We keep getting asked for a tracked camera crawler that can go down flooded drains, ducts and collapsed pipework and still show the operator something useful. Customers are inspection contractors and rescue teams. Each one orders a single machine, so expect about 12 a year, and they'll want to bolt their own instruments on: allow 4.5 kg. It has to get through a 400 mm pipe and a duct 310 mm wide and 180 mm high, tether plug included. It must drive over 25 mm of silt, and get over rubble and the odd 100 mm step. One person carries it, so 8 kg at most.

Where there's room, the camera should look from at least 250 mm above the floor, get there within 10 seconds, and stay up if the power goes. It should see from straight up to 75 degrees below level, with its own light, in air up to 30 °C. It works under 30 m of water, IP68. I want 20 m a minute at the end of 90 m of tether, which takes about 35 N to drag. When it gets stuck, people will haul it back by the tether with 150 N.

The operator's case and the tether exist already. They give 36 V and 180 W at most through 1.5 mm² cores, plus one data pair and one video pair. We have the usual job shop with printers, sheet metal, welding, turning, milling and gear cutting. Outside firms do casting, forging, moulding, heat treatment, coatings and circuit boards.

The designer's answer:

**What the brief comes down to**

- Depth: 30 m of water is 3 bar, or 0.3 MPa, from outside.
- Pull: 35 N of tether. Turning on the spot half raised, with payload (11.5 kg, 181 mm of belt on the floor, friction 0.6), adds 0.6 × 113 N × 0.181 / 4 / 0.191 = 16 N a track. Each track therefore needs about 34 N, and about 44 for short turns when flat, on 293 mm of belt.
- Lift: the camera goes from duct height to 250 mm and stays there without power.

**1. Raise the tracks' front instead of a mast**

A mast stowed on top adds an 82 mm head to tracks 140 mm high. That makes 222 mm, against the duct's 180. It also does nothing for steps. Instead, each belt runs round a rear sprocket and two front idlers, and the body that carries the head lifts the upper idlers. Flat, the machine is low. Half raised, it meets a step with a sloping belt whose front axle is 182 mm above the floor. Upright, the head's axis stands at 281 mm.

**2. Keep the belt's path constant while it changes shape**

If the lower idler stayed 226 mm ahead of the sprocket, the upright path would be 226 + 254 + 227 + 399 = 1,106 mm, against 984 flat. No belt takes that. So each side has a scissor of 39 and 78 mm links between rear housing, body and lower idler. A curved rod, 75 mm between eyes, draws the lower idler back to 141 mm as the body rises. The path then stays between about 979 and 986 mm.

Links are 5 mm aluminium. They turn in polymer bushes, which can run wet, on 6 mm bronze pins and, at the body's pivot, on the 8 mm ends of the stainless cross shaft. The rear housing pitches 38 degrees on the way, so its tether socket points 19 degrees up when flat and 19 down when upright.

**3. Let the front wheels overlap**

Flat, the two idler axles are only 67 mm apart, yet the discs measure 122 mm. They run in separate planes with a 5 mm gap, and the belt's single row of tapered lugs passes between them. The upper axle has a neck where the lower disc's rim passes.

**4. Fit two track drives in 100 mm**

Motor and gearhead are 80 mm long. Two in line on the sprocket axis would need 160 mm plus walls, and the machine would be about 354 mm wide. They lie one behind the other, head to tail, and a 24 to 36 tooth steel pair brings each drive down to the sprocket. Width is 100 + 2 × 3 + 2 × 85 = 276 mm.

The 27 W motors through 66:1 and 1.5:1 give 2.5 N m, or 2.5 / 0.0635 = 39 N a track, and 5 N m, or 79 N, at peak, which turning when flat draws on. The belt pulls each shaft with up to 200 N at 25.5 mm from the outer bearing. That is 5.1 N m, or 30 MPa in the 12 mm stainless shaft. Its keyed 10 mm end sees 25 MPa of bending and, at the peak of 5 N m, 25 MPa of shear, together √(25² + 3 × 25²) = 50 MPa. Even doubled for the notch that is about half the yield of about 205. The price of this layout is that both gear cases come off to change one motor.

**5. Hold the height without power**

If the rods took none of it, the load about the body's pivot would be 44 N × 95 mm of payload, 12 N × 180 mm of head and wheels, and 20 N × 60 mm of body: 7.5 N m. The drive is rated at 10 and peaks at 14. A spur train would run back under that load and hang on a brake alone. A single-start worm with a 5 degree lead angle holds while friction stays above tan 5° = 0.09, and below that still takes part of the load off a brake.

Peak thrust is 14 / 0.015 = 933 N, taken by ball thrust bearings of 2.4 kN and more. A cross pin in a slot keeps it out of the gearhead. A brake on the motor's back closes when the power goes and holds 10 mN m. Even with no friction at all, the load would ask only 7.5 / (20 × 131) = 2.9 mN m of it. The motor's current limit caps only the drive's own torque, so hauling still needs a slip clutch.

**6. Three dry chambers**

Housing, body and head are separate, so one leak doesn't drown everything. They are milled from 6061-T6 and anodised. The weaker lid is the body's: 4 mm over a 133 × 106 mm opening gives 0.40 × 0.3 × 106² / 4² = 84 MPa, against a yield of about 275. The 4 mm toughened window sees 0.61 × 0.3 × 48² / 4² = 26 MPa, against a bending strength of about 120. O-rings are 1.5 mm cord squeezed by 17 to 23%. Turning shafts have lip seals whose open side faces the water.

**7. A camera head that tilts on the upper wheels' axis**

The head turns on two hollow stainless trunnions in line with the upper idlers, so the belts guard it. A 2 W gearmotor walks an 18-tooth pinion round a fixed 74-tooth gear and gives 0.8 N m. A head 10 mm off balance needs 0.09, and the rest is for seal drag, still to be measured at 3 bar. Pins in arcs stop it at 150 degrees each way.

Two 10 W halogen lamps sit in aluminium reflectors pressed into the face plate, which carries their heat to the shell. At an estimated 17 W and 0.6 W/K the head runs 28 to 29 K warm. The lamps dim when the plate nears 65 °C.

**8. Belts that hold tension in water**

Rubber alone gives about 10 N for each per cent of stretch, too little for a 39 N pull. Two endless polyester tapes add 40 N. Free length is 967 mm, so the belt works at 1.2 to 2.0% stretch and 60 to 100 N. Each upper axle slides 6 mm under a jack screw to set its own belt.

**9. Wires across the joints**

A jacketed loop with an underwater plug joins housing and body. Four single wires a side leave the body through a potted seal, lie under a cover in the head's support and enter through the potted trunnion. Each chamber has its own circuit board, so only power and the tether's one data and one video pair cross the joints.

**Making, at 12 a year**

- Housings, lids, supports, links: milled from billet and plate. A casting pattern would not pay, and the seal faces need milling anyway.
- Shafts, pins, hubs, caps: turned from stainless, bronze or aluminium bar.
- Sprockets and discs: acetal, machined; it runs wet against rubber.
- Gears: hobbed. The throated bronze worm wheel is bought, since it needs a hob of the worm's own form.
- Rods and wire covers: laser cut. Head brackets: laser cut and bent.
- Belts: moulded in chloroprene over the tapes, the one piece that needs a mould.
- Bought: motors, camera, lamps, lasers, glass, bearings, seals, connectors, sensors.

**Assembly**

1. Fit motors, gears and shafts to the rear housing; close the gear cases; fit board and lid.
2. Build both end caps with trunnions, tilt drive and head board; close the head from the front.
3. Fit cross shaft, wheel and sensors in the body, then the worm unit, shimmed on the bench.
4. Pass the head's wires into the body, dowel and screw on the supports, and close the lid.
5. Pin on rods and links, join the housing, and plug in the loop.
6. Fit wheels and belts, and tension each belt.
7. Leak test each chamber through its own port.

**Check against the brief**

- Duct 310 × 180 mm: met, 276 wide and about 158 high over the plug. 400 mm pipe: met when flat, as 276 mm of width leaves 2 × √(200² - 138²) = 290 mm of height.
- Silt, 25 mm: met, 29 mm under the head with the camera looking ahead. Tilted steeply down when flat it drops to about 12, so raise it half way first. Fully upright, the tether plug's boot hangs only about 20 mm above the floor, so cross silt with the camera at 250 mm, where the boot clears about 34.
- Rubble and 100 mm step: to be tested, once grip and balance at the step's edge are worked out with payload.
- Mass, 8 kg: met. The budget is 6.4 kg, but the pieces add up to about 7.0. That leaves 1 kg for the slip clutch; with 2.7 kg of ballast aboard it would be missed, at 9.7.
- Camera height: met, 281 mm. Time: met, 127° at 17°/s is 7.5 s, and under 9 s on a long tether.
- Stays up without power: met by calculation, with 10 mN m of brake against 2.9; to be tested under vibration. The worm's own friction margin is small: greased bronze can fall below 0.09, and without the brake the body could then drop on someone's hand. Against a failed brake it still needs a worm with a smaller lead angle, or a prop for handling.
- View: met at 250 mm; the tilt reaches at least 123 degrees up and 87 down at any height. Fully upright, the body's front edge enters the picture when looking steeply down.
- Speed, 0.33 m/s: met by calculation. It is 0.45 at 36 V; 2.35 A through 90 m of tether loses 5 V, which leaves about 0.39.
- Tether drag: motors met, 79 N. Grip needs 35 / 69 = 0.51 of friction in air and more when submerged, so to be tested. Under water it is missed at the 0.6 assumed above: the chambers displace about 2.5 litres and all the rest about 1, which leaves about 35 N, and 35 / 35 = 1.0. For flooded runs it lacks 35 / 0.6 - 35 = 23 N, or about 2.7 kg of steel. As a plate on the payload threads that would stand 65 mm high on the lid's free 43 × 122 mm, reach the duct's roof and leave no room for instruments. So the ballast's place and shape have still to be worked out. It is to be carried apart, sized by weighing the machine with its instruments in water and counted in the 4.5 kg.
- Hauling, 150 N: missed with a raised head. The housing's tail is barely stressed, at 150 / 670 = 0.2 MPa; the bought plug's grip is to be tested. Lower the camera first: if a raised head catches, 150 N × 180 mm is 27 N m, against the shape drive's 14. Without power it can't be lowered, so a slip clutch set just above 14 must let it give way; it has to sit between worm wheel and links, where the wheel's bay is only 18 mm wide, and the body must be given room for it before a machine ships.
- Payload, 4.5 kg: met in air for the lift, at 7.5 of 10 N m, on four M3 threads in the lid. Fully upright, instruments centred more than about 36 mm above the lid hang behind the sprockets' axis, so balance against the tether's pull has yet to be worked out. Under water, instruments that weigh too little there give up as much as 2.7 kg of it to the ballast, and must leave room for it. This stays open: the buyer has to say whether ballast may count as payload and be carried apart.
- 30 m and IP68: met by stress; sealing to be tested.
- 30 °C air with full light: met by estimate, up to 36 °C; to be tested.
- 180 W: met, as the drive board measures the whole current and throttles the tracks to keep it at 5 A. Fixed current limits would do on a short tether, where they add up to 5 A at 36 V, but not on 90 m with every drive at peak: the 12 V converter draws more as the voltage sags, about 195 W in all. Raising the body there leaves each track about 1.6 of its 1.8 A, or 70 N of its 79.
- 12 a year: met, with one moulded piece.

The model doesn't have these changes yet: it still lacks the slip clutch, the room for it in the body, the ballast and the guard against a failed brake.

design.py (build123d, millimetres) builds the pieces and their assembly, and ends with product, the parts list, where each made piece names the folder of its shop programs. Its other words: bodies: what moves as one, the first standing still; joins: how the copies of a body hold; joints: a tree, each at 0 in the pose drawn; stops: copies that meet at the end of a range; loops: pins that close a linkage; couples: gears, screws, belts and cables; followers: pushed along until they touch; rolls: how it runs on the floor; cables: drawn only; order: each copy with the way it comes from, and how far; show: about six seconds of the product at work; along: threaded on before the wire is fixed; bends: pressed aside as the other moves; carries: the load of its use; yearly: how many are made in a year; spec: the ratings, loads, sizes and flows of such a product; drives: what moves each axis; tools: tool points with their payload. Part 1 of 4:

FILE: design.py
"""Each link is drawn in side view: X forward, Y up, Z toward the robot's right. Copy 1 of a pair is the right one."""
from math import acos, asin, atan2, cos, degrees, hypot, pi, radians, sin, sqrt, tan

from build123d import *


# Scissor linkage
LINK = 39
BODY_LENGTH = 180
CRANK_PIN = (4, 28)
ROD_LENGTH = 75
BODY_ANGLE, BODY_FLAT, BODY_UPRIGHT = 28.8, -3.2, 86
HOUSING_LEVEL = 15  # the links' slope at which the rear housing lies level
HEAD_PITCH, TILT_RANGE = 5.5, 150
LINK_T, LINK_END_R, LINK_MID_R, SHORT_LINK_R = 5, 8, 11, 7.5
FLANK, ROD_Z, INNER_Z, OUTER_Z = 61, 62.5, 67, 73  # layers, from the middle plane
ROD_T, ROD_EYE_R, THRUST_T = 3, 7, 1.5
PIN_D, PIN_PLAY, PIN_HEAD_D, PIN_HEAD_T, CLIP_GROOVE, BUSH_D, BUSH_FLANGE = 6, 0.04, 9, 1.1, 0.75, 8, 0.9
BAR_AT, BAR_WIDTH, BAR_T, BAR_SCREW = (-11, -15.8), 28, 6, 9
LEAD, TIGHT, EASY, FLOAT = 0.4, 0.01, 0.01, 0.1  # lead-in; a ball bearing's turning ring is pressed, and its standing ring slides, with end float

# Tracks and wheels
WHEEL_R, TRACK_Z, TRACK_WIDTH, BAND_T = 61, 95.5, 85, 2.5
RUNGS, RUNG_W, CLEAT_H, CLEAT_FOOT, CLEAT_TIP, FIRST_CLEAT = 64, 4.5, 6.5, 3.5, 2, 12
OPENINGS = [(0, 7), (15.5, 14), (-15.5, 14), (33, 13), (-33, 13)]  # middle and width of each row
STRAND_Z, STRAND_W, STRAND_T = 6, 5, 3.5  # a woven polyester tape is buried in each of the two middle strands
CORD_R, TAPE_W, TAPE_T = 63.5, 3, 0.8  # the tapes lie at the radius that gives track and sprocket one pitch
TAPE_LENGTH = 967  # as bought, and so the free belt's; the path round the wheels is 979 to 986 over the range of shapes
NOSE_W, NOSE_RAMP = 1.2, 3.5  # under each rung a nose of the mould's core carries each tape, and leaves a pocket
STUD_Z, STUD_D, STUD_H = 24.5, 4, 5.5
LUG_H, LUG_FOOT, LUG_TIP = 5, (4.5, 4.5), (3, 1.5)  # drive lugs, along and across the track; their taper leads them between the discs
AXLE_HEIGHT = WHEEL_R + BAND_T + CLEAT_H
SPROCKET_W, POCKETS, POCKET_D, POCKET_MOUTH, POCKET_DEPTH = 19, 26, 11, 13.5, 5.5
SPROCKET_Z = TRACK_Z - SPROCKET_W / 2
SPROCKET_BOSS, SPROCKET_WEB, WINDOW_CIRCLE, WINDOW_D = (4, 15), (22, 49, 7, 12), 35.5, 24  # the web: radii and faces
CAP_D, CAP_T, CAP_CIRCLE, PILOT_D, SPROCKET_HUB_Z, SPROCKET_HUB_LENGTH = 42, 4, 16.5, 20, 83, 13
DISC_T, DISC_GAP, DISC_EDGE, DISC_BORE, DISC_CIRCLE, DISC_RECESS = 3, 5, 0.6, 14, 13, 1.2
LOWER_DISC_Z, UPPER_DISC_Z = TRACK_Z - DISC_GAP / 2 - DISC_T, TRACK_Z + DISC_GAP / 2
HUB_D, HUB_T, AXLE_D, AXLE_CIRCLE, AXLE_FLANGE_T = 34, 4.5, 8, 8, 4

# Rear housing
HOUSING_HALF, HOUSING_WALL, HOUSING_TOP, HOUSING_REAR, HOUSING_FRONT, HOUSING_BELLY = 50, 9, 53, -48, 81, 4
HOUSING_LID_T, PORT_AT, PORT_D, PORT_THREAD = 4, (34, 0), 30, 16
PANEL_HALF, PANEL_T, LID_RIB, LID_RIB_T = 42, 6, (HOUSING_REAR, -41, -28, 28, 2), 7.5  # the lid's raised middle, and the rib along its rear edge
LID_RELIEF = 2.5
HOUSING_STEPS = [(33, 7.5), (42, 22), (55, 32), (68, 42.5)]  # front end and floor of each pocket
TAIL_AT, TAIL_ANGLE, TAIL_LENGTH, TAIL_W = (HOUSING_REAR, 38), 19, 30, 28
HOUSING_LID_SCREWS, PANEL_SCREWS = [(x, s * 46.6) for x in (-40, -2, 26, 62) for s in (1, -1)], [(76, 20), (76, -20)]
DRIVE_BOARD_SCREWS = [(x, s * 32) for x in (-38.5, 61) for s in (1, -1)]
LOOP_SOCKET_AT, LOOP_OUTLET, ELBOW_HOLE = (0, 22), 19, 10.2
DRIVE_MODULE, PINION_TEETH, GEAR_TEETH, MOTOR_ANGLE, GEAR_FACE = 1, 24, 36, 55, 6
MOTOR_D, MOTOR_CIRCLE, MOTOR_PILOT, MOTOR_FACE = 32, 13, 16, 41.5
CASE_FACE, CASE_ROOM, CASE_BOSS_D, CASE_END, CASE_RIM = 65, 62.5, 32, 82, 9.5
CASE_SCREWS = [(0, -26.2), (-25.3, -8.3), (25.3, -8.3), (-39.8, 29), (39.8, 29), (-12, 47.6), (12, 47.6)]
CASE_DOWELS = [(-33.3, 6.2), (33.3, 6.2)]
CHEEK_SCREWS = [(-22, 28), (22, 28)]
CORD, GROOVE_W, GROOVE_DEPTH = 1.5, 2, 1.15  # static O-rings
BOARD_T = 1.6

# Rising body
BODY_REAR, BODY_FRONT, BODY_TOP, BODY_KEEL, BODY_BELLY = -24, 119, 35, -22, -15
BODY_WALL, BODY_ROOM, BODY_BOSS, BODY_FLOOR = 5, 53, 46, 3
BODY_LID_T, BODY_LID_STEP = 4, (76, 2)
BODY_LID_SCREWS = [(x, s * 58) for x in (-16, 18, 50, 80, 105) for s in (1, -1)]
PAYLOAD_X, PAYLOAD_SCREWS = 95, [(x, s * z) for x, z in ((83, 40), (107, 27)) for s in (1, -1)]  # ahead of where the housing's nose sweeps
PAYLOAD_BOSS_D, PAYLOAD_BOSS_H = 8, 4
BLANKING_SCREWS = [(8, 22), (8, -22)]  # flush, in two blind threads for accessories
FRONT_STEPS = [(114, 50), (118, 43)]  # x and z from which the front corners are set back
SUPPORT_Z, SUPPORT_START, SUPPORT_TOP = 56, 70, 27
SUPPORT_SCREWS, PAD_SCREWS = ([(x, y) for y in (-9, 18)] for x in (80, 110))
SUPPORT_DOWELS, DOWEL_DEPTH = [(80, 4.5), (96, 23)], 3.5  # they keep both trunnions in line
PAD_START, PAD_Z, CHANNEL_START, CHANNEL_Z, CHANNEL_HALF = 100, 64.5, 130, 71.5, 23  # behind the upper disc a pad and a channel stiffen each support against the track's pull
SLIDE_D, SLIDE_T, SLIDE_PLAY, SLIDE_SCREW = 36, 5, 0.05, 12.5  # the upper axle's flange slides in the channel
TAKE_UP = (-1, 5)  # each track is tensioned by its own upper axle
JACK_Z, JACK_LENGTH, JACK_WALL = 68, 16, 7  # a screw through the channel's cross wall pushes the flange forward
COVER, COVER_T = (104, 169.5, -6, 14, 3), 1  # strip over the wire way, caught under body and trunnion
WIRE_HOLE, WIRE_WAY_W, WIRE_WAY_DEPTH, WIRE_D, WIRE_SPREAD = (95, 0), 6, 3.6, 0.9, 0.9
GLAND_D, GLAND_DEPTH, GLAND_WALL, PLUG_WAY = 13, 4.5, 6, 11  # seat of the wire seal, and the hole that passes the plug
MICROPHONE_AT, BODY_PLUG_AT, BELLY_RECESS, BELLY_RECESS_DEPTH = (22, 20), (35, 20), (19, 47, -55, -46, 3), 7
PORT_PAD, PORT_PAD_T = (13, 41, 11, 29, 3), 1.5  # the raised seat of microphone and leak test plug
BODY_ELBOW = (33, 14)
WORM_MODULE, WHEEL_TEETH, WORM_PITCH_D, WHEEL_FACE, WORM_LENGTH = 1.5, 20, 17, 13, 15
CROSS_SHAFT_D, HEX_AF, WHEEL_KEYWAY = 12.7, 10, 8.2
RIB_Z, RIB_TOP, RIB_END, SHELF_X, SHELF_TOP, CARRIER_X = (9, 20), 11.5, 26, 16, -3, (-18.5, 24)
CARRIER_SCREWS = [(x, s * 15.3) for x in (-13.5, 13) for s in (1, -1)]
CARRIER_DOWELS = [(21, 14), (21, -14)]
PLATE_T, PLATE_SCREWS, SHAPE_MOTOR_CIRCLE = 8, [(s * 15.3, y) for s in (1, -1) for y in (-2, 7.5)], 9.5
SHAPE_BRAKE_T = 14  # on the motor's back, 4 short of the body's front wall; it closes without power
CAM_Z, CAM_T, CAM_R, CAM_LIFT, CAM_BORE, CAM_OVERRUN = 33, 6, 10, 15, 12.75, 10  # the cams trip on their flanks
POT_Z, POT_SCREW, SWITCH_SCREWS = 22, (21, -25), [(20.5, s * z) for s in (-1, 1) for z in (32.75, 39.25)]
SHAPE_BOARD_Y, SHAPE_BOARD_SCREWS = -6, [(x, s * 27) for x in (54, 98) for s in (1, -1)]

# Camera head
HEAD_R, HEAD_BORE, HEAD_HALF, HEAD_FACE, BEZEL_HALF_H, BEZEL_T = 41, 36, 55, 42.5, 31, 6.5
OPENING, OPENING_R = (90, 42), 10
GLASS_T, GLASS_LAP, PANE_R, EDGE_TAPE, GASKET_T, WINDOW_SQUEEZE = 4, 3, 3.25, 0.5, 1.5, 0.35  # O-ring and gasket are each squeezed by as much
BEZEL_SCREWS = [(x, s * 26.8) for x in (-51, -43.4, -21.7, 0, 21.7, 43.4, 51) for s in (1, -1)] + [(s * 51, y) for y in (-18, -6, 6, 18) for s in (1, -1)]
LENS_D, LAMP_AT, LAMP_D, LASER_AT, LASER_D = 32, (31, -8), 20, (31, 12), 12
FACE_T, FACE_PAD_T, FACE_SCREW, THERMISTOR_AT = 5, 7.5, 14.5, (23, 4)
CORNER_INSET, CORNER_UNDER = 3.4, 0.15  # the face plate's screws lie behind the bezel's corners, sunk clear of the glass
HOLDER_Z, HOLDER_D, HOLDER_LENGTH, LAMP_GLASS = -26.5, 8, 8, (9, 25.5)  # for a G4 capsule of 9 x 33
STOP_R, STOP_D, STOP_PLAY, STOP_DEPTH = 19.5, 4, 0.2, 2.5  # a pin in each support runs in an arc in the end cap
HEAD_PLUG_X = 0.4 - HEAD_R  # spot face of the leak test plug
LIP_D, LIP_DEPTH = 22, 0.8  # the reflectors' lips lie between face plate and window
CAP_FLANGE, CAP_INNER, CAP_GROOVE, CAP_SCREW_CIRCLE, TRUNNION_END, TRUNNION_CIRCLE = 53, 46, 47.5, 38.3, 31, 10.5
BRIDGE_SCREWS, SHELF_SCREWS = [(-14, 24.5), (14, 24.5)], [(-22.5, 11), (-22.5, -11)]
TILT_MODULE, TILT_GEAR_TEETH, TILT_PINION_TEETH, TILT_FACE, TILT_Z, TILT_MOTOR_Z, TILT_MOTOR_SCREW = 0.6, 74, 18, 4, 37.5, 35, 5.5
CAMERA, CAMERA_SCREWS = (-20, 30, 39, 38), [(4, 10), (4, -10)]  # back, front, width, height
SHELF_BACK, SHELF_T, SHELF_HALF, SHELF_END, SHELF_FOOT, STANDOFF_H = -32, 1.5, 15, 43.5, -19, 4
HEAD_BOARD_POSTS = [(x, s * 10.5) for x in (-39, 35) for s in (1, -1)]

COARSE = {2: 0.4, 2.5: 0.45, 3: 0.5, 4: 0.7, 5: 0.8}
CLEARANCE = {2: 2.4, 2.5: 2.9, 3: 3.4, 4: 4.5}
SUNK_HEAD = {2: 4.4, 2.5: 5.5, 3: 6.72, 4: 8.96}  # the cone's full diameter, and so the countersink's: ISO 7046 to M2.5, ISO 10642 from M3
SUNK_RIM = {2: 3.8, 2.5: 4.7}  # ISO 7046 heads end in a rim short of it


def polar(radius, angle, origin=(0, 0)):
    return origin[0] + radius * cos(radians(angle)), origin[1] + radius * sin(radians(angle))


def ring(radius, count, start=0):
    return [polar(radius, start + 360 * k / count) for k in range(count)]


def bearing_of(a, b):
    return degrees(atan2(b[1] - a[1], b[0] - a[0]))


def rotated(point, angle, origin=(0, 0)):
    return polar(hypot(*point), bearing_of((0, 0), point) + angle, origin)


def link_slope(body_angle):
    """The scissor's slope to the floor, which the rods set."""
    x, y = rotated(CRANK_PIN, body_angle)
    return degrees(acos((x + sqrt(ROD_LENGTH**2 - y**2)) / (2 * LINK)))


SLOPE = link_slope(BODY_ANGLE)
REAR_MID, REAR_KNEE = polar(LINK, SLOPE), polar(2 * LINK, SLOPE)
PIVOT, FRONT_FOOT = polar(LINK, -SLOPE, REAR_KNEE), polar(2 * LINK, -SLOPE, REAR_KNEE)
REAR_FOOT, FRONT_KNEE = polar(-LINK, SLOPE, PIVOT), polar(LINK, SLOPE, PIVOT)
FRONT_MID, LOWER_AXLE = polar(LINK, -SLOPE, FRONT_KNEE), polar(2 * LINK, -SLOPE, FRONT_KNEE)
UPPER_AXLE, ROD_PIN = polar(BODY_LENGTH, BODY_ANGLE, PIVOT), rotated(CRANK_PIN, BODY_ANGLE, PIVOT)
SHAPE_NOW = BODY_ANGLE + SLOPE
SHAPE_RANGE = [round(a + link_slope(a) - SHAPE_NOW, 1) for a in (BODY_FLAT, BODY_UPRIGHT)]
WHEEL_CENTRES = [(0, 0), LOWER_AXLE, UPPER_AXLE]
TRACK_RUNS = [(a, bearing_of(a, b) % 360, hypot(b[0] - a[0], b[1] - a[1])) for a, b in zip(WHEEL_CENTRES, WHEEL_CENTRES[1:] + WHEEL_CENTRES[:1])]
TRACK_LENGTH = sum(run[2] for run in TRACK_RUNS) + 2 * pi * CORD_R
RUNG_PITCH = TRACK_LENGTH / RUNGS
FIRST_RUNG = (LOWER_AXLE[0] + FIRST_CLEAT) % (2 * RUNG_PITCH)
MOTOR_AT = polar(DRIVE_MODULE * (PINION_TEETH + GEAR_TEETH) / 2, MOTOR_ANGLE)
WORM_Y = (WORM_MODULE * WHEEL_TEETH + WORM_PITCH_D) / 2
WORM_LEAD = pi * WORM_MODULE  # a lead angle of 5 degrees, which holds by itself only while friction stays above 0.09; the motor's brake does the rest
TILT_Y = TILT_MODULE * (TILT_GEAR_TEETH + TILT_PINION_TEETH) / 2
BAR_SCREWS = [rotated((BAR_AT[0] + s * BAR_SCREW, BAR_AT[1]), HOUSING_LEVEL) for s in (-1, 1)]
LAMPS, LASERS = ([(s * x, y) for s in (-1, 1)] for x, y in (LAMP_AT, LASER_AT))
FACE_SCREWS = [(a * FACE_SCREW, b * FACE_SCREW) for a in (1, -1) for b in (1, -1)]
CORNER_SCREWS = [(a * (OPENING[0] / 2 - CORNER_INSET), b * (OPENING[1] / 2 - CORNER_INSET)) for a in (1, -1) for b in (1, -1)]
SLIDE_SCREWS = [(sum(TAKE_UP) / 2, s * SLIDE_SCREW) for s in (1, -1)]
JACK_FACE, CHANNEL_END = BODY_LENGTH + TAKE_UP[0] - SLIDE_D / 2 - SLIDE_PLAY - JACK_WALL, BODY_LENGTH + TAKE_UP[1] + SLIDE_D / 2
STOP_PIN = polar(STOP_R, HEAD_PITCH - BODY_ANGLE - 90, (BODY_LENGTH, 0))
MOTOR_SCREWS = [polar(MOTOR_CIRCLE, MOTOR_ANGLE + 45 + 90 * k, MOTOR_AT) for k in range(4)]


# Sketch and feature helpers

def side_plane(z, way=1):
    """A face that looks to the right (or, with way -1, to the left), with the side view's X."""
    return Plane((0, 0, z), (1, 0, 0), (0, 0, way))


def top_plane(y, way=1):
    """A face that looks up (or down); its x is X, and looking up its y points to the robot's left."""
    return Plane((0, y, 0), (1, 0, 0), (0, way, 0))


def front_plane(x, way=1):
    """A face that looks forward (or back); its y is Y."""
    return Plane((x, 0, 0), (0, 0, -way), (way, 0, 0))


def wrapped(*circles):
    """The outline of a string laid anticlockwise round circles (x, y, r); a negative r is a hollow."""
    ends = []
    for (x0, y0, r0), (x1, y1, r1) in zip(circles, circles[1:] + circles[:1]):
        out = bearing_of((x0, y0), (x1, y1)) - 90 - degrees(asin((r1 - r0) / hypot(x1 - x0, y1 - y0)))
        ends.append((out, polar(r0, out, (x0, y0)), polar(r1, out, (x1, y1))))
    with BuildSketch() as sketch:
        with BuildLine():
            for (x, y, r), (before, _, start), (after, end, onward) in zip(circles, ends[-1:] + ends, ends):
                sweep = (after - before) % 360 if r > 0 else -((before - after) % 360)
                if r:
                    ThreePointArc(start, polar(r, before + sweep / 2, (x, y)), end)
                Line(end, onward)
        make_face()
    return sketch.sketch


def rounded(*corners):
    """An anticlockwise polygon with corners (x, y, radius)."""
    circles = []
    for a, (x, y, r), b in zip(corners[-1:] + corners, corners, corners[1:] + corners[:1]):
        heading = bearing_of(a, (x, y))
        turn = (bearing_of((x, y), b) - heading + 180) % 360 - 180
        r = r if turn > 0 else -r
        circles.append((*polar(r / cos(radians(turn / 2)), heading + 90 + turn / 2, (x, y)), r))
    return wrapped(*circles)


def oblong(x0, x1, y0, y1, r):
    return rounded((x0, y0, r), (x1, y0, r), (x1, y1, r), (x0, y1, r))


def mirrored(*half):
    """Corners of a plan that is symmetric about its X axis, from those on the -y side."""
    return [*half, *[(x, -y, r) for x, y, r in reversed(half)]]


def chamfered(section):
    """The points of a section whose corners are (r, z) or (r, z, chamfer)."""
    points = []
    for a, p, b in zip(section[-1:] + section, section, section[1:] + section[:1]):
        points += [polar(p[2], bearing_of(p, q), p) for q in (a, b)] if len(p) > 2 else [p]
    return points


def turned(section):
    """A half section on XZ, to revolve about Z."""
    with BuildSketch(Plane.XZ) as sketch:
        Polygon(*chamfered(list(section)), align=None)
    return sketch.sketch


def pad(face, sketch, height, mode=Mode.ADD):
    extrude(face * sketch, height, dir=face.z_dir, mode=mode)


def pocket(face, sketch, depth):
    pad(face, sketch, -depth, Mode.SUBTRACT)


def rounds(spots, d):
    with BuildSketch() as sketch:
        with Locations(*spots):
            Circle(d / 2)
    return sketch.sketch


def bore(face, spots, *steps, lead=0.0, point=False):
    """Stepped holes (diameter, depth) into a face, with a lead-in and, if drilled blind, the drill's point."""
    section, top = [(0, 0)], 0
    for d, depth in steps:
        section += [(d / 2 + lead, 0), (d / 2, -lead)] if lead and not top else [(d / 2, -top)]
        section.append((d / 2, -depth))
        top = depth
    with BuildPart() as tool:
        revolve(turned([*section, (0, -top - point * 0.3 * steps[-1][0])]), Axis.Z)
    with Locations(*[Location(face) * Pos(*spot) for spot in spots]):
        add(tool.part, mode=Mode.SUBTRACT)


def tapped(face, spots, d, screw_depth):
    """Blind threads for screws that reach screw_depth."""
    pitch = COARSE[d]
    bore(face, spots, (d, screw_depth + 1.6 * pitch), (d - pitch, screw_depth + 3.2 * pitch), point=True)


def countersunk(face, spots, d, depth, under=0.0):
    """For heads that lie flush, or so far under the face."""
    bore(face, spots, (CLEARANCE[d], depth), lead=(SUNK_HEAD[d] - CLEARANCE[d]) / 2 + under)


def seat(face, spots, d, depth):
    """Through holes with a lead-in at both ends."""
    bore(face, spots, (d, depth), lead=LEAD)
    bore(Plane(face.origin - face.z_dir * depth, face.x_dir, -face.z_dir), [(x, -y) for x, y in spots], (d, depth / 2), lead=LEAD)


def band(outline, grow, width):
    """The strip along outline(grow): an O-ring's groove."""
    with BuildSketch() as sketch:
        add(outline(grow + width / 2))
        add(outline(grow - width / 2), mode=Mode.SUBTRACT)
    return sketch.sketch


def disc_outline(radius):
    return rounds([(0, 0)], 2 * radius)


def keyway(width, reach):
    with BuildSketch() as sketch:
        Rectangle(reach, width, align=(Align.MIN, Align.CENTER))
    return sketch.sketch


def key_outline(start, end, width):
    return wrapped((start + width / 2, 0, width / 2), (end - width / 2, 0, width / 2))


def tooth_gap(module, teeth, backlash, depth=1.25):
    """The gap between two 20 degree involute teeth, on +X."""
    pitch, base = module * teeth / 2, module * teeth / 2 * cos(radians(20))
    radii = [pitch + k * module for k in (-depth, -0.55, 0, 0.55, 1.1)]
    involute = lambda r: tan(acos(base / r)) - acos(base / r)
    half = lambda r: degrees((pi * module / 2 + backlash) / (2 * pitch) - involute(pitch) + involute(max(r, base)))
    with BuildSketch() as gap:
        with BuildLine():
            near, far = (Spline(*[polar(r, s * half(r)) for r in radii]) for s in (-1, 1))
            ThreePointArc(near @ 0, (radii[0], 0), far @ 0)
            ThreePointArc(near @ 1, (radii[-1], 0), far @ 1)
        make_face()
    return gap.sketch


def tooth_gaps(module, teeth, backlash):
    """All gaps, with a tooth on +X."""
    gap = tooth_gap(module, teeth, backlash)
    with BuildSketch() as gaps:
        with PolarLocations(0, teeth, 180 / teeth):
            add(gap)
    return gaps.sketch


def revolved(section):
    with BuildPart() as part:
        revolve(turned(section), Axis.Z)
    return part.part


def shaft_side(r, angle=0):
    """A face tangent to a round piece about Z; its x runs along Z."""
    return Plane((*polar(r, angle), 0), (0, 0, 1), (*polar(1, angle), 0))


# Tracks and wheels

def track_place(s):
    """The track's inner face at s along its cord from under the sprocket: X runs along it, Y points inward."""
    s %= TRACK_LENGTH
    for (start, heading, length), (centre, onward, _) in zip(TRACK_RUNS, TRACK_RUNS[1:] + TRACK_RUNS[:1]):
        wrap = radians((onward - heading) % 360) * CORD_R
        if s <= length + wrap:
            centre, heading = (polar(s, heading, start), heading) if s < length else (centre, heading + degrees((s - length) / CORD_R))
            return Pos(*polar(WHEEL_R, heading - 90, centre)) * Rot(0, 0, heading)
        s -= length + wrap


RUNG_PLACES = [track_place(FIRST_RUNG + k * RUNG_PITCH) for k in range(RUNGS)]
GAP_PLACES = [track_place(FIRST_RUNG + (k + 0.5) * RUNG_PITCH) for k in range(RUNGS)]


def track_outline(grow):
    return wrapped(*[(x, y, WHEEL_R + grow) for x, y in WHEEL_CENTRES])


def make_track_cord():
    with BuildPart() as tape:
        extrude(band(track_outline, CORD_R - WHEEL_R, TAPE_T), TAPE_W / 2, both=True)
    return tape.part


def track_cords():
    return [Pos(0, 0, s * STRAND_Z) * make_track_cord() for s in (1, -1)]


def track_noses():
    """The pockets under both tapes at one rung; their outer ends slope, so that the belt strips off the core."""
    inner, outer, depth = STRAND_Z - TAPE_W / 2, STRAND_Z + TAPE_W / 2, CORD_R - WHEEL_R
    with BuildPart() as noses:
        with BuildSketch(front_plane(0)):
            for s in (1, -1):
                Polygon(*[(s * z, y) for z, y in [(inner, 0.5), (inner, -depth), (outer, -depth), (outer, TAPE_T - depth), (outer + NOSE_RAMP, 0.5)][::s]], align=None)
        extrude(amount=NOSE_W / 2, both=True)
    return noses.part


def make_track():
    """Drawn as fitted, 1.5% longer than free. At 50 N for each per cent (tapes 40, rubber 10) it pulls with 60 to 100 N over the range of shapes."""
    with BuildSketch() as cleats:
        with Locations(*RUNG_PLACES[::2]):
            Polygon((-CLEAT_FOOT / 2, -BAND_T + 0.5), (-CLEAT_TIP / 2, -BAND_T - CLEAT_H), (CLEAT_TIP / 2, -BAND_T - CLEAT_H), (CLEAT_FOOT / 2, -BAND_T + 0.5), align=None)
    with BuildPart() as lug:
        for height, size in ((-0.5, LUG_FOOT), (LUG_H, LUG_TIP)):
            with BuildSketch(top_plane(height)):
                Rectangle(*size)
        loft(ruled=True)
    with BuildSketch() as gaps:
        with Locations(*[place * Pos(0, -1) for place in GAP_PLACES]):
            Rectangle(RUNG_PITCH - RUNG_W, 2 * BAND_T + 1)
    with BuildPart() as openings:
        for z, width in OPENINGS:
            pad(side_plane(z - width / 2), gaps.sketch, width)
    stud = revolved([(0, -0.5), (STUD_D / 2, -0.5), (STUD_D / 2 - 0.5, STUD_H), (0, STUD_H)])
    noses = track_noses()
    with BuildPart() as track:
        extrude(band(track_outline, BAND_T / 2, BAND_T), TRACK_WIDTH / 2, both=True)
        for s in (1, -1):
            pad(side_plane(s * STRAND_Z - STRAND_W / 2), band(track_outline, STRAND_T / 2, STRAND_T), STRAND_W)
        extrude(cleats.sketch, TRACK_WIDTH / 2, both=True)
        add(openings.part, mode=Mode.SUBTRACT)
        with Locations(*RUNG_PLACES):
            add(lug.part)
        with Locations(*[place * Pos(0, -BAND_T, s * STUD_Z) * Rot(90, 0, 0) for place in RUNG_PLACES[1::2] for s in (1, -1)]):
            add(stud)
        add(track_cords(), mode=Mode.SUBTRACT)
        with Locations(*RUNG_PLACES):
            add(noses, mode=Mode.SUBTRACT)
    return track.part


SPROCKET = [(PILOT_D / 2, SPROCKET_BOSS[0], LEAD), (SPROCKET_WEB[1], SPROCKET_BOSS[0]), (52, 0), (WHEEL_R, 0, 0.8), (WHEEL_R, SPROCKET_W, 0.8),
            (52, SPROCKET_W), (SPROCKET_WEB[1], SPROCKET_BOSS[1]), (PILOT_D / 2, SPROCKET_BOSS[1], LEAD)]
POCKET_FACES = [shaft_side(WHEEL_R, 360 * k / POCKETS) for k in range(POCKETS)]


def sprocket_web():
    return band(disc_outline, (SPROCKET_WEB[0] + SPROCKET_WEB[1]) / 2, SPROCKET_WEB[1] - SPROCKET_WEB[0])


def make_sprocket():
    with BuildPart() as sprocket:
        revolve(turned(SPROCKET), Axis.Z)
        pocket(side_plane(SPROCKET_WEB[2]), sprocket_web(), SPROCKET_WEB[2])
        pocket(side_plane(SPROCKET_W), sprocket_web(), SPROCKET_W - SPROCKET_WEB[3])
        bore(side_plane(SPROCKET_W), ring(WINDOW_CIRCLE, 6, 30), (WINDOW_D, SPROCKET_W))
        bore(side_plane(SPROCKET_W), ring(CAP_CIRCLE, 6), (CLEARANCE[3], SPROCKET_W))
        for face in POCKET_FACES:
            bore(face, [(SPROCKET_W / 2, 0)], (POCKET_D, POCKET_DEPTH), lead=(POCKET_MOUTH - POCKET_D) / 2, point=True)
    return sprocket.part


HUB_FLANGE = SPROCKET_Z + SPROCKET_BOSS[0] - SPROCKET_HUB_Z
SPROCKET_HUB = [(5, 0, 0.3), (CAP_D / 2, 0, LEAD), (CAP_D / 2, HUB_FLANGE, LEAD), (PILOT_D / 2 - 0.03, HUB_FLANGE), (PILOT_D / 2 - 0.03, SPROCKET_HUB_LENGTH, LEAD), (5, SPROCKET_HUB_LENGTH, 0.3)]


def make_sprocket_hub():
    with BuildPart() as hub:
        revolve(turned(SPROCKET_HUB), Axis.Z)
        bore(side_plane(HUB_FLANGE), ring(CAP_CIRCLE, 6), (3, HUB_FLANGE))
        pad(Plane.XY, keyway(3, 6.4), SPROCKET_HUB_LENGTH, Mode.SUBTRACT)  # DIN 6885, 3 x 3
    return hub.part


HUB_CAP = [(0, 1.5), (6, 1.5), (6, -2.5), (PILOT_D / 2 - 0.03, -2.5, LEAD), (PILOT_D / 2 - 0.03, 0), (CAP_D / 2, 0), (CAP_D / 2, CAP_T, 0.8), (11.5, CAP_T), (10.5, CAP_T + 1), (0, CAP_T + 1)]


def make_hub_cap():
    with BuildPart() as cap:
        revolve(turned(HUB_CAP), Axis.Z)
        bore(side_plane(CAP_T), ring(CAP_CIRCLE, 6), (CLEARANCE[3], CAP_T))
    return cap.part


IDLER_DISC = [(DISC_BORE / 2, 0, 0.3), (WHEEL_R, 0, DISC_EDGE), (WHEEL_R, DISC_T, DISC_EDGE), (HUB_D / 2 + 0.5, DISC_T), (HUB_D / 2 + 0.5, DISC_T - DISC_RECESS), (DISC_BORE / 2, DISC_T - DISC_RECESS)]


def make_idler_disc():
    with BuildPart() as disc:
        revolve(turned(IDLER_DISC), Axis.Z)
        bore(side_plane(DISC_T), ring(DISC_CIRCLE, 4), (CLEARANCE[2.5], DISC_T))
    return disc.part


SPIGOT_R = DISC_BORE / 2 - 0.03
UPPER_HUB_Z, UPPER_SLEEVE = UPPER_DISC_Z + DISC_T - DISC_RECESS, 5.3  # the sleeve ends outside the lower disc's plane
UPPER_HUB = [(AXLE_D / 2, -UPPER_SLEEVE, 0.3), (SPIGOT_R, -UPPER_SLEEVE, 0.3), (SPIGOT_R, 0), (HUB_D / 2, 0), (HUB_D / 2, HUB_T, 0.6), (AXLE_D / 2, HUB_T, 0.3)]
LOWER_HUB_BACK = INNER_Z + LINK_T + AXLE_FLANGE_T + 0.1 - LOWER_DISC_Z
LOWER_HUB = [(AXLE_D / 2, LOWER_HUB_BACK, 0.3), (10, LOWER_HUB_BACK, LEAD), (10, -HUB_T), (HUB_D / 2, -HUB_T, 0.6), (HUB_D / 2, 0), (SPIGOT_R, 0), (SPIGOT_R, DISC_T, 0.3), (5.5, DISC_T), (5.5, -1), (AXLE_D / 2, -1)]


def make_upper_hub():
    with BuildPart() as hub:
        revolve(turned(UPPER_HUB), Axis.Z)
        bore(side_plane(HUB_T), ring(DISC_CIRCLE, 4), (2.5, HUB_T))
    return hub.part


def make_lower_hub():
    with BuildPart() as hub:
        revolve(turned(LOWER_HUB), Axis.Z)
        bore(side_plane(0), ring(DISC_CIRCLE, 4), (2.5, HUB_T))
    return hub.part


JOURNAL_R = AXLE_D / 2 - 0.02
LOWER_AXLE_END = LOWER_DISC_Z - 0.9 - INNER_Z - LINK_T
LOWER_AXLE_PIN = [(0, -LINK_T), (2.99, -LINK_T, LEAD), (2.99, 0), (12, 0), (12, AXLE_FLANGE_T, LEAD), (JOURNAL_R, AXLE_FLANGE_T), (JOURNAL_R, LOWER_AXLE_END, 0.3), (0, LOWER_AXLE_END)]


def make_lower_axle():
    with BuildPart() as axle:
        revolve(turned(LOWER_AXLE_PIN), Axis.Z)
        tapped(side_plane(LOWER_AXLE_END), [(0, 0)], 5, 7)
        bore(side_plane(AXLE_FLANGE_T), ring(AXLE_CIRCLE, 4), (3, AXLE_FLANGE_T))
    return axle.part


NECK_R, NECK_Z, SLEEVE_Z = 4.7, LOWER_DISC_Z - 3, UPPER_HUB_Z - UPPER_SLEEVE - 0.1  # the lower disc's rim passes the neck when the robot lies flat
UPPER_AXLE_END = UPPER_HUB_Z + HUB_T + 0.1
UPPER_AXLE_PIN = [(r, z - PAD_Z, *c) for r, z, *c in [(0, PAD_Z), (SLIDE_D / 2, PAD_Z, LEAD), (SLIDE_D / 2, PAD_Z + SLIDE_T, 0.2), (7, PAD_Z + SLIDE_T), (7, NECK_Z - 2.3), (NECK_R, NECK_Z), (NECK_R, SLEEVE_Z),
                  (JOURNAL_R, SLEEVE_Z), (JOURNAL_R, UPPER_AXLE_END, 0.3), (0, UPPER_AXLE_END)]]


def take_up_slots():
    with BuildSketch() as slots:
        with Locations(*[(0, y) for _, y in SLIDE_SCREWS]):
            SlotCenterToCenter(TAKE_UP[1] - TAKE_UP[0], CLEARANCE[4])
    return slots.sketch


def make_upper_axle():
    with BuildPart() as axle:
        revolve(turned(UPPER_AXLE_PIN), Axis.Z)
        tapped(side_plane(UPPER_AXLE_END - PAD_Z), [(0, 0)], 5, 7)
        pad(Plane.XY, take_up_slots(), SLIDE_T, Mode.SUBTRACT)
    return axle.part


# Rear housing and track drives

def case_outline(grow):
    """The room of the spur gears and both motors' ends"""
    return wrapped((0, 0, 20 + grow), (*MOTOR_AT, 16.8 + grow), (-MOTOR_AT[0], MOTOR_AT[1], 16.8 + grow))


def housing_mouth(grow):
    half = HOUSING_HALF - HOUSING_WALL + grow
    return oblong(HOUSING_REAR + 5 - grow, HOUSING_STEPS[-1][0] + grow, -half, half, 5.5 + grow)


TAIL_FACE = Plane((*polar(-TAIL_LENGTH, -TAIL_ANGLE, TAIL_AT), 0), (0, 0, 1), (*polar(-1, -TAIL_ANGLE), 0))


def make_rear_housing():
    inner, rear, rim = HOUSING_HALF - HOUSING_WALL, HOUSING_REAR + 5, top_plane(HOUSING_TOP)
    profile = wrapped((0, 0, 20 + CASE_RIM), (57, 14, -12), (HOUSING_FRONT - 3, 49.5, 3), (HOUSING_FRONT, HOUSING_TOP, 0), (HOUSING_REAR, HOUSING_TOP, 0), (HOUSING_REAR + 12, 12, 12))
    tail = [rotated((x, y), -TAIL_ANGLE, TAIL_AT) for x, y in ((-TAIL_LENGTH, TAIL_W / 2), (-TAIL_LENGTH, -TAIL_W / 2), (-12, -TAIL_W / 2))]
    tail_top = TAIL_AT[1] + TAIL_W / 2 / cos(radians(TAIL_ANGLE))
    with BuildPart() as housing:
        extrude(profile, HOUSING_HALF, both=True)
        extrude(wrapped((*tail[0], 0), (*tail[1], 0), (HOUSING_REAR - 8.5, 17.6, -8.5), (HOUSING_REAR, 14, 0), (HOUSING_REAR + 2, 14, 0), (HOUSING_REAR + 2, tail_top, 0), (HOUSING_REAR, tail_top, 0)), TAIL_W / 2, both=True)
        pocket(top_plane(HOUSING_BELLY), oblong(-60, 60, -inner, inner, 0), 40)
        pocket(rim, housing_mouth(0), HOUSING_TOP - HOUSING_STEPS[-1][1])
        for front, floor in HOUSING_STEPS[:-1]:  # the rear corners stay as pillars for the board
            plan = mirrored((rear, -26, 5.5), (rear + 9, -26, 3), (rear + 9, -inner, 5.5), (front, -inner, 5.5))
            pocket(rim, rounded(*plan), HOUSING_TOP - floor)
        pocket(rim, band(housing_mouth, 2, GROOVE_W), GROOVE_DEPTH)
        tapped(rim, HOUSING_LID_SCREWS + PANEL_SCREWS, 2.5, 4)
        tapped(top_plane(HOUSING_STEPS[-1][1]), DRIVE_BOARD_SCREWS, 2.5, 6 - BOARD_T)
        for way in (1, -1):
            wall = Plane((0, 0, way * HOUSING_HALF), (way, 0, 0), (0, 0, way))
            bore(wall, [(-MOTOR_AT[0], MOTOR_AT[1])], (MOTOR_D + 0.5, HOUSING_HALF + MOTOR_FACE))
            bore(wall, [MOTOR_AT], (MOTOR_PILOT, HOUSING_WALL))
            bore(wall, MOTOR_SCREWS, (6, 3.5), (CLEARANCE[3], HOUSING_WALL))
            bore(wall, [(0, 0)], (22 + EASY, 6 + FLOAT), (18, 6.8), lead=LEAD)
            tapped(wall, CASE_SCREWS, 3, 5)
            bore(wall, CASE_DOWELS, (3, 5), point=True)
        bore(TAIL_FACE, [(0, 0)], (12, 14), (11, TAIL_LENGTH + 8))  # M12 x 1 bulkhead connector
        bore(top_plane(HOUSING_BELLY, -1), [LOOP_SOCKET_AT], (ELBOW_HOLE, 4))  # M10 x 1 socket of the loop
    return housing.part


def make_housing_lid():
    flange, top = side_plane(HOUSING_LID_T), side_plane(PANEL_T)
    with BuildPart() as lid:
        extrude(oblong(HOUSING_REAR, HOUSING_FRONT + 1, -HOUSING_HALF, HOUSING_HALF, 2), HOUSING_LID_T)
        extrude(oblong(HOUSING_REAR, HOUSING_FRONT + 1, -PANEL_HALF, PANEL_HALF, 0), PANEL_T)
        extrude(oblong(*LID_RIB), LID_RIB_T)
        with BuildSketch() as relief:  # room over the board
            add(housing_mouth(-1))
            with Locations(PORT_AT):
                Circle(PORT_D / 2 - 2, mode=Mode.SUBTRACT)
        pad(Plane.XY, relief.sketch, LID_RELIEF, Mode.SUBTRACT)
        countersunk(flange, HOUSING_LID_SCREWS, 2.5, HOUSING_LID_T)
        countersunk(top, PANEL_SCREWS, 2.5, PANEL_T)
        bore(top, [PORT_AT], (PORT_THREAD, PANEL_T))  # M16 x 0.75 leak test and desiccant port
    return lid.part


PORT_PITCH, PORT_RELIEF, PORT_LENGTH = 0.75, 1, 5
PORT_CAP = [(0, -PORT_LENGTH), (PORT_THREAD / 2, -PORT_LENGTH, 0.5), (PORT_THREAD / 2, -PORT_RELIEF), (7.4, -PORT_RELIEF), (7.4, 0), (PORT_D / 2, 0), (PORT_D / 2, 3, 0.6), (0, 3)]
SPANNER_HOLES = ring(6, 2)


def port_groove():
    return band(disc_outline, 11.5, GROOVE_W)


def make_port_cap():
    with BuildPart() as cap:
        revolve(turned(PORT_CAP), Axis.Z)
        pad(Plane.XY, port_groove(), GROOVE_DEPTH, Mode.SUBTRACT)
        bore(side_plane(3), SPANNER_HOLES, (2, 1.5), point=True)  # for a pin spanner
    return cap.part


def make_gear_case():
    face, pads, end = (side_plane(z - HOUSING_HALF) for z in (CASE_FACE, OUTER_Z, CASE_END))
    inside = Plane((0, 0, 0), (-1, 0, 0), (0, 0, -1))
    with BuildPart() as case:
        extrude(case_outline(CASE_RIM), CASE_FACE - HOUSING_HALF)
        pad(face, rounds([(0, 0)], CASE_BOSS_D + 4), OUTER_Z - CASE_FACE)
        pad(face, rounds(CHEEK_SCREWS, 13), OUTER_Z - CASE_FACE)
        pad(pads, rounds([(0, 0)], CASE_BOSS_D - 0.04), CASE_END - OUTER_Z)
        pocket(inside, case_outline(0), CASE_ROOM - HOUSING_HALF)
        pocket(inside, band(case_outline, 2.3, GROOVE_W), GROOVE_DEPTH)
        bore(inside.offset(HOUSING_HALF - CASE_ROOM), [(0, 0)], (24 + EASY, OUTER_Z + FLOAT - CASE_ROOM), (20, 15), lead=LEAD)
        bore(end, [(0, 0)], (22, 7.5), lead=LEAD)
        bore(face, CASE_SCREWS, (CLEARANCE[3], CASE_FACE - HOUSING_HALF))
        bore(inside, CASE_DOWELS, (3.02, 5), point=True)
        tapped(pads, CHEEK_SCREWS, 4, 5)
    return case.part


CHEEK_PINS = [polar(k * LINK, HOUSING_LEVEL) for k in (1, 2)]


def make_cheek():
    top = side_plane(LINK_T)
    with BuildPart() as cheek:
        extrude(wrapped((0, 0, 21), (44, -18, -20), (*CHEEK_PINS[1], LINK_END_R + 0.5), (48, 29, 10), (*CHEEK_SCREWS[0], 7)), LINK_T)
        seat(top, [(0, 0)], CASE_BOSS_D, LINK_T)
        seat(top, CHEEK_PINS, PIN_D, LINK_T)
        bore(top, CHEEK_SCREWS, (CLEARANCE[4], LINK_T))
    return cheek.part


DRIVE_SHAFT_Z, DRIVE_SHAFT_END = 44, SPROCKET_HUB_Z + SPROCKET_HUB_LENGTH - 0.2
DRIVE_SHAFT = [(r, z - DRIVE_SHAFT_Z, *c) for r, z, *c in [(0, DRIVE_SHAFT_Z), (5.005, DRIVE_SHAFT_Z, LEAD), (5.005, HOUSING_HALF), (4.99, HOUSING_HALF + 1), (4.99, 62), (7.5, 62, 0.3), (7.5, 67, 0.3), (6.005, 67), (6.005, OUTER_Z), (5.99, OUTER_Z + 1),
                                                         (5.99, SPROCKET_HUB_Z, 0.3), (4.99, SPROCKET_HUB_Z), (4.99, DRIVE_SHAFT_END, LEAD), (0, DRIVE_SHAFT_END)]]
DRIVE_KEYS = [(z - DRIVE_SHAFT_Z, z + 10 - DRIVE_SHAFT_Z) for z in (51, 84.5)]


def make_drive_shaft():
    with BuildPart() as shaft:
        revolve(turned(DRIVE_SHAFT), Axis.Z)
        tapped(side_plane(DRIVE_SHAFT_END - DRIVE_SHAFT_Z), [(0, 0)], 4, 7)
        for start, end in DRIVE_KEYS:
            pocket(shaft_side(5), key_outline(start, end, 3), 1.8)  # DIN 6885, 3 x 3
    return shaft.part


def gear_blank(module, teeth, bore_d, start, face, below, above):
    """The section of a gear with hubs (radius, z) below and above its teeth."""
    tip = module * (teeth + 2) / 2
    low = [(bore_d / 2, below[1], 0.3), (*below, 0.3), (below[0], start)] if below else [(bore_d / 2, start, 0.3)]
    high = [(above[0], start + face), (*above, 0.3), (bore_d / 2, above[1], 0.3)]
    return [*low, (tip, start), (tip, start + face), *high]


def cut_teeth(module, teeth, start, face, backlash):
    pad(side_plane(start), tooth_gaps(module, teeth, backlash), face, Mode.SUBTRACT)


BACKLASH, WHEEL_BACKLASH = 0.08, 0.06
DRIVE_GEAR = gear_blank(DRIVE_MODULE, GEAR_TEETH, 10, 0, GEAR_FACE, (6.8, -1), (10, 11))
DRIVE_PINION = gear_blank(DRIVE_MODULE, PINION_TEETH, 6, 0, GEAR_FACE, None, (7, 11))
PINION_SCREW = (8.5, 0)


def make_drive_gear():
    with BuildPart() as gear:
        revolve(turned(DRIVE_GEAR), Axis.Z)
        cut_teeth(DRIVE_MODULE, GEAR_TEETH, 0, GEAR_FACE, BACKLASH)
        pad(side_plane(-1), keyway(3, 6.4), 12, Mode.SUBTRACT)  # DIN 6885, 3 x 3
    return gear.part


def make_drive_pinion():
    with BuildPart() as pinion:
        revolve(turned(DRIVE_PINION), Axis.Z)
        cut_teeth(DRIVE_MODULE, PINION_TEETH, 0, GEAR_FACE, BACKLASH)
        pad(Plane.XY, keyway(2, 4), 11, Mode.SUBTRACT)  # DIN 6885, 2 x 2
        bore(shaft_side(7, 180), [PINION_SCREW], (3, 5))
    return pinion.part


# Scissor links

def long_link():
    return wrapped((-LINK, 0, LINK_END_R), (0, 0, LINK_MID_R), (LINK, 0, LINK_END_R), (0, 0, LINK_MID_R))


def make_crank_link():
    with BuildPart() as link:
        extrude(long_link(), LINK_T)
        seat(side_plane(LINK_T), [(-LINK, 0)], BUSH_D, LINK_T)
        seat(side_plane(LINK_T), [(LINK, 0)], PIN_D, LINK_T)
        with BuildSketch():
            RegularPolygon(HEX_AF / 2, 6, major_radius=False)
        extrude(amount=LINK_T, mode=Mode.SUBTRACT)
    return link.part


def make_cross_link():
    with BuildPart() as link:
        extrude(long_link(), LINK_T)
        seat(side_plane(LINK_T), ring(LINK, 2), PIN_D, LINK_T)
        seat(side_plane(LINK_T), [(0, 0)], BUSH_D + 2, LINK_T)
    return link.part


def make_short_link():
    with BuildPart() as link:
        extrude(wrapped((0, 0, SHORT_LINK_R), (LINK, 0, SHORT_LINK_R)), LINK_T)
        seat(side_plane(LINK_T), [(0, 0), (LINK, 0)], BUSH_D, LINK_T)
    return link.part


def make_lower_arm():
    top = side_plane(LINK_T)
    with BuildPart() as arm:
        extrude(wrapped((-2 * LINK, 0, LINK_END_R), (-42, -25, -15), (*BAR_SCREWS[0], 5), (*BAR_SCREWS[1], 5), (0, 0, 12.5)), LINK_T)
        seat(top, [(-2 * LINK, 0)], BUSH_D, LINK_T)
        seat(top, [(-LINK, 0), (0, 0)], PIN_D, LINK_T)
        bore(top, ring(AXLE_CIRCLE, 4) + BAR_SCREWS, (CLEARANCE[3], LINK_T))
    return arm.part


def make_cross_bar():
    with BuildPart() as bar:
        extrude(oblong(-BAR_WIDTH / 2, BAR_WIDTH / 2, -BAR_T / 2, BAR_T / 2, 0), INNER_Z, both=True)
        for way in (1, -1):
            tapped(side_plane(way * INNER_Z, way), ring(BAR_SCREW, 2), 3, 7)
    return bar.part


def rod_outline():
    return wrapped((0, 0, ROD_EYE_R), (29, -6, -14), (ROD_LENGTH, 0, ROD_EYE_R), (25, 4, 20))


def make_rod():
    with BuildPart() as rod:
        extrude(rod_outline(), ROD_T)
        bore(side_plane(ROD_T), [(0, 0), (ROD_LENGTH, 0)], (PIN_D, ROD_T))
    return rod.part


CLIP_Z = OUTER_Z + LINK_T + 0.1


def pin_section(grip):
    r = (PIN_D - PIN_PLAY) / 2
    return [(0, -PIN_HEAD_T), (PIN_HEAD_D / 2, -PIN_HEAD_T, 0.3), (PIN_HEAD_D / 2, 0), (r, 0), (r, grip), (2.5, grip), (2.5, grip + CLIP_GROOVE), (r, grip + CLIP_GROOVE), (r, grip + 2.2, LEAD), (0, grip + 2.2)]  # groove for DIN 6799 - 5


LINK_PIN, ARM_PIN = pin_section(CLIP_Z - INNER_Z), pin_section(CLIP_Z - ROD_Z)
ROD_GRIP = ROD_Z + ROD_T + 0.1 - FLANK
CRANK_PIN_SECTION = [(0, -8), (2.515, -8, LEAD), (2.515, 0), ((PIN_D - PIN_PLAY) / 2, 0), ((PIN_D - PIN_PLAY) / 2, ROD_GRIP), (PIN_HEAD_D / 2, ROD_GRIP), (PIN_HEAD_D / 2, ROD_GRIP + PIN_HEAD_T, 0.3), (0, ROD_GRIP + PIN_HEAD_T)]


def make_link_pin():
    return revolved(LINK_PIN)


def make_arm_pin():
    return revolved(ARM_PIN)


def make_crank_pin():
    """The shank is knurled."""
    return revolved(CRANK_PIN_SECTION)


# Rising body and shape drive

def body_mouth(grow):
    return oblong(BODY_REAR + BODY_WALL - grow, BODY_FRONT - BODY_WALL + grow, -BODY_ROOM - grow, BODY_ROOM + grow, 5.5 + grow)


def flank_recess(start, r):
    """Open forward and downward: the seat of a support, or a step in the front corner."""
    return rounded((start, BODY_KEEL - 10, 0), (BODY_FRONT + 10, BODY_KEEL - 10, 0), (BODY_FRONT + 10, SUPPORT_TOP, 0), (start, SUPPORT_TOP, r))


SHAFT_BEARING_Z, SHAFT_SEAL_Z = 47.5, 55.5

PORT_FACE = front_plane(BODY_FRONT + PORT_PAD_T)


def make_body():
    rim, rear, front = top_plane(BODY_TOP), BODY_REAR + BODY_WALL, BODY_FRONT - BODY_WALL
    keel, floor, shelf_end = BODY_KEEL + BODY_FLOOR, BODY_BELLY + BODY_FLOOR, RIB_END
    profile = rounded((BODY_REAR, BODY_KEEL, 14), (44, BODY_KEEL, 0), (76, BODY_BELLY, 0), (front, BODY_BELLY, 0), (BODY_FRONT, BODY_BELLY + 5, 0), (BODY_FRONT, BODY_TOP, 0), (BODY_REAR, BODY_TOP, 0))
    walls = [(rear, -BODY_BOSS, 5.5), (17, -BODY_BOSS, 1.4), (17, -BODY_ROOM, 5.5), (75, -BODY_ROOM, 5.5), (75, -BODY_BOSS, 1.4), (83, -BODY_BOSS, 1.4), (88, GLAND_WALL - SUPPORT_Z, 5.5),
             (102, GLAND_WALL - SUPPORT_Z, 5.5), (107, -BODY_BOSS, 1.4), (front, -BODY_BOSS, 5.5)]
    bay = mirrored((shelf_end, -BODY_ROOM, 5.5), *walls[3:])
    with BuildPart() as body:
        extrude(profile, FLANK, both=True)
        pocket(rim, rounded(*mirrored(*walls)), BODY_TOP - RIB_TOP)
        pocket(rim, rounded(*bay), BODY_TOP - floor)
        pocket(rim, oblong(shelf_end, 42, -43, 43, 5.5), BODY_TOP - keel)
        pocket(top_plane(BODY_KEEL, -1), oblong(*BELLY_RECESS), BELLY_RECESS_DEPTH)
        for y0, y1, end in ((-RIB_Z[0], RIB_Z[0], 32), (RIB_Z[1], BODY_BOSS, SHELF_X), (-BODY_BOSS, -RIB_Z[1], SHELF_X)):  # bays of wheel, cams and potentiometer
            pocket(rim, oblong(rear, end + 6 * (end > SHELF_X), y0, y1, 5.5), BODY_TOP + 13)
            pocket(rim, oblong(rear + 5, end + 6 * (end > SHELF_X), y0, y1, 5.5), BODY_TOP - keel)
        for s in (1, -1):
            plan = [(0, RIB_Z[1], 0), (40, RIB_Z[1], 0), (40, BODY_ROOM, 0), (17, BODY_ROOM, 5.5), (17, BODY_BOSS, 1.4), (0, BODY_BOSS, 0)]
            pocket(rim, rounded(*[(x, s * y, r) for x, y, r in plan[::s]]), BODY_TOP - SHELF_TOP)
        pad(top_plane(floor), rounds(SHAPE_BOARD_SCREWS, 7), SHAPE_BOARD_Y - floor)
        pocket(rim, band(body_mouth, 2, GROOVE_W), GROOVE_DEPTH)
        tapped(rim, BODY_LID_SCREWS, 2.5, 5)
        tapped(top_plane(RIB_TOP), CARRIER_SCREWS, 3, 5)
        bore(top_plane(RIB_TOP), CARRIER_DOWELS, (3, 5), point=True)
        tapped(top_plane(SHELF_TOP), [POT_SCREW], 2.5, 4)
        tapped(top_plane(SHELF_TOP), SWITCH_SCREWS, 2, 4.2)
        tapped(top_plane(SHAPE_BOARD_Y), SHAPE_BOARD_SCREWS, 2.5, 6 - BOARD_T)
        for way in (1, -1):
            flank, recess = side_plane(way * FLANK, way), side_plane(way * SUPPORT_Z, way)
            pad(side_plane(way * SUPPORT_Z), flank_recess(SUPPORT_START, 6.5), way * (FLANK - SUPPORT_Z), Mode.SUBTRACT)
            for x, z in FRONT_STEPS:
                pad(side_plane(way * z), flank_recess(x, 3.5), way * (FLANK - z), Mode.SUBTRACT)
            bore(flank, [(0, 0)], (22, FLANK - SHAFT_SEAL_Z), (21 + EASY, FLANK - SHAFT_BEARING_Z + FLOAT), (18, FLANK), lead=LEAD)
            bore(flank, [(CRANK_PIN[0], way * CRANK_PIN[1])], (5, 9.5), point=True)
            tapped(recess, [(x, way * y) for x, y in SUPPORT_SCREWS + PAD_SCREWS], 4, 5)
            bore(recess, [(x, way * y) for x, y in SUPPORT_DOWELS], (3, DOWEL_DEPTH + 0.5), point=True)
            bore(recess, [WIRE_HOLE], (GLAND_D, GLAND_DEPTH), (PLUG_WAY, GLAND_WALL), lead=LEAD)
        pad(front_plane(BODY_FRONT), oblong(*PORT_PAD), PORT_PAD_T)
        bore(PORT_FACE, [MICROPHONE_AT], (10, BODY_WALL + PORT_PAD_T))
        bore(PORT_FACE, [BODY_PLUG_AT], (4, BODY_WALL + PORT_PAD_T))
        bore(front_plane(BODY_REAR, -1), [BODY_ELBOW], (ELBOW_HOLE, BODY_WALL))  # M10 x 1 elbow
    return body.part


def make_body_lid():
    step, rise = BODY_LID_STEP
    with BuildPart() as lid:
        extrude(oblong(BODY_REAR, BODY_FRONT, -FLANK, FLANK, 1), BODY_LID_T + rise)
        pocket(side_plane(BODY_LID_T + rise), oblong(BODY_REAR, step, -FLANK, FLANK, 0), rise)
        pad(Plane.XY, rounds(PAYLOAD_SCREWS + BLANKING_SCREWS, PAYLOAD_BOSS_D), -PAYLOAD_BOSS_H)
        tapped(side_plane(BODY_LID_T + rise), PAYLOAD_SCREWS, 3, 6)
        tapped(side_plane(BODY_LID_T), BLANKING_SCREWS, 2.5, 5)
        bore(side_plane(BODY_LID_T), BLANKING_SCREWS, (2.5, BODY_LID_T), lead=(SUNK_HEAD[2.5] - 2.5) / 2)
        countersunk(side_plane(BODY_LID_T), [s for s in BODY_LID_SCREWS if s[0] < step], 2.5, BODY_LID_T)
        countersunk(side_plane(BODY_LID_T + rise), [s for s in BODY_LID_SCREWS if s[0] > step], 2.5, BODY_LID_T + rise)
    return lid.part


def both_ends(half):
    return [(0, -half[-1][1]), *[(r, -z, *c) for r, z, *c in reversed(half)], *half, (0, half[-1][1])]


CIRCLIP_Z = SHAFT_BEARING_Z + 5
CROSS_SHAFT = both_ends([(CROSS_SHAFT_D / 2, SHAFT_BEARING_Z), (6.005, SHAFT_BEARING_Z), (6.005, CIRCLIP_Z), (5.75, CIRCLIP_Z), (5.75, CIRCLIP_Z + 1.1), (6.005, CIRCLIP_Z + 1.1), (5.99, CIRCLIP_Z + 2), (5.99, INNER_Z + LINK_T - 0.1, 0.6),
                         (JOURNAL_R, INNER_Z + LINK_T - 0.1), (JOURNAL_R, CLIP_Z), (3, CLIP_Z), (3, CLIP_Z + CLIP_GROOVE), (JOURNAL_R, CLIP_Z + CLIP_GROOVE), (JOURNAL_R, CLIP_Z + 2.4, LEAD)])  # grooves for DIN 471 - 12 and DIN 6799 - 6


def make_cross_shaft():
    with BuildPart() as shaft:
        revolve(turned(CROSS_SHAFT), Axis.Z)
        with BuildSketch() as flats:
            Circle(CROSS_SHAFT_D)
            RegularPolygon(HEX_AF / 2 - 0.015, 6, major_radius=False, rotation=-KEY_ANGLE, mode=Mode.SUBTRACT)
        for z in (INNER_Z, -INNER_Z - LINK_T):
            pad(side_plane(z), flats.sketch, LINK_T, Mode.SUBTRACT)
        pocket(shaft_side(CROSS_SHAFT_D / 2), key_outline(-7, 7, 4), 2.5)  # DIN 6885, 4 x 4
    return shaft.part


WORM_TIP, WORM_ROOT = WORM_PITCH_D / 2 + WORM_MODULE, WORM_PITCH_D / 2 - 1.2 * WORM_MODULE
WHEEL_HUB_R, THROAT_R = 10.5, WORM_PITCH_D / 2 - WORM_MODULE
WORM_WHEEL = gear_blank(WORM_MODULE, WHEEL_TEETH + 1, CROSS_SHAFT_D + 0.02, -WHEEL_FACE / 2, WHEEL_FACE, (WHEEL_HUB_R, -RIB_Z[0] + 0.2), (WHEEL_HUB_R, RIB_Z[0] - 0.2))  # the rim stands half a module over the throat


def wheel_root(z, clearance=0.2 * WORM_MODULE):
    return WORM_Y - sqrt((WORM_TIP + clearance) ** 2 - z**2)
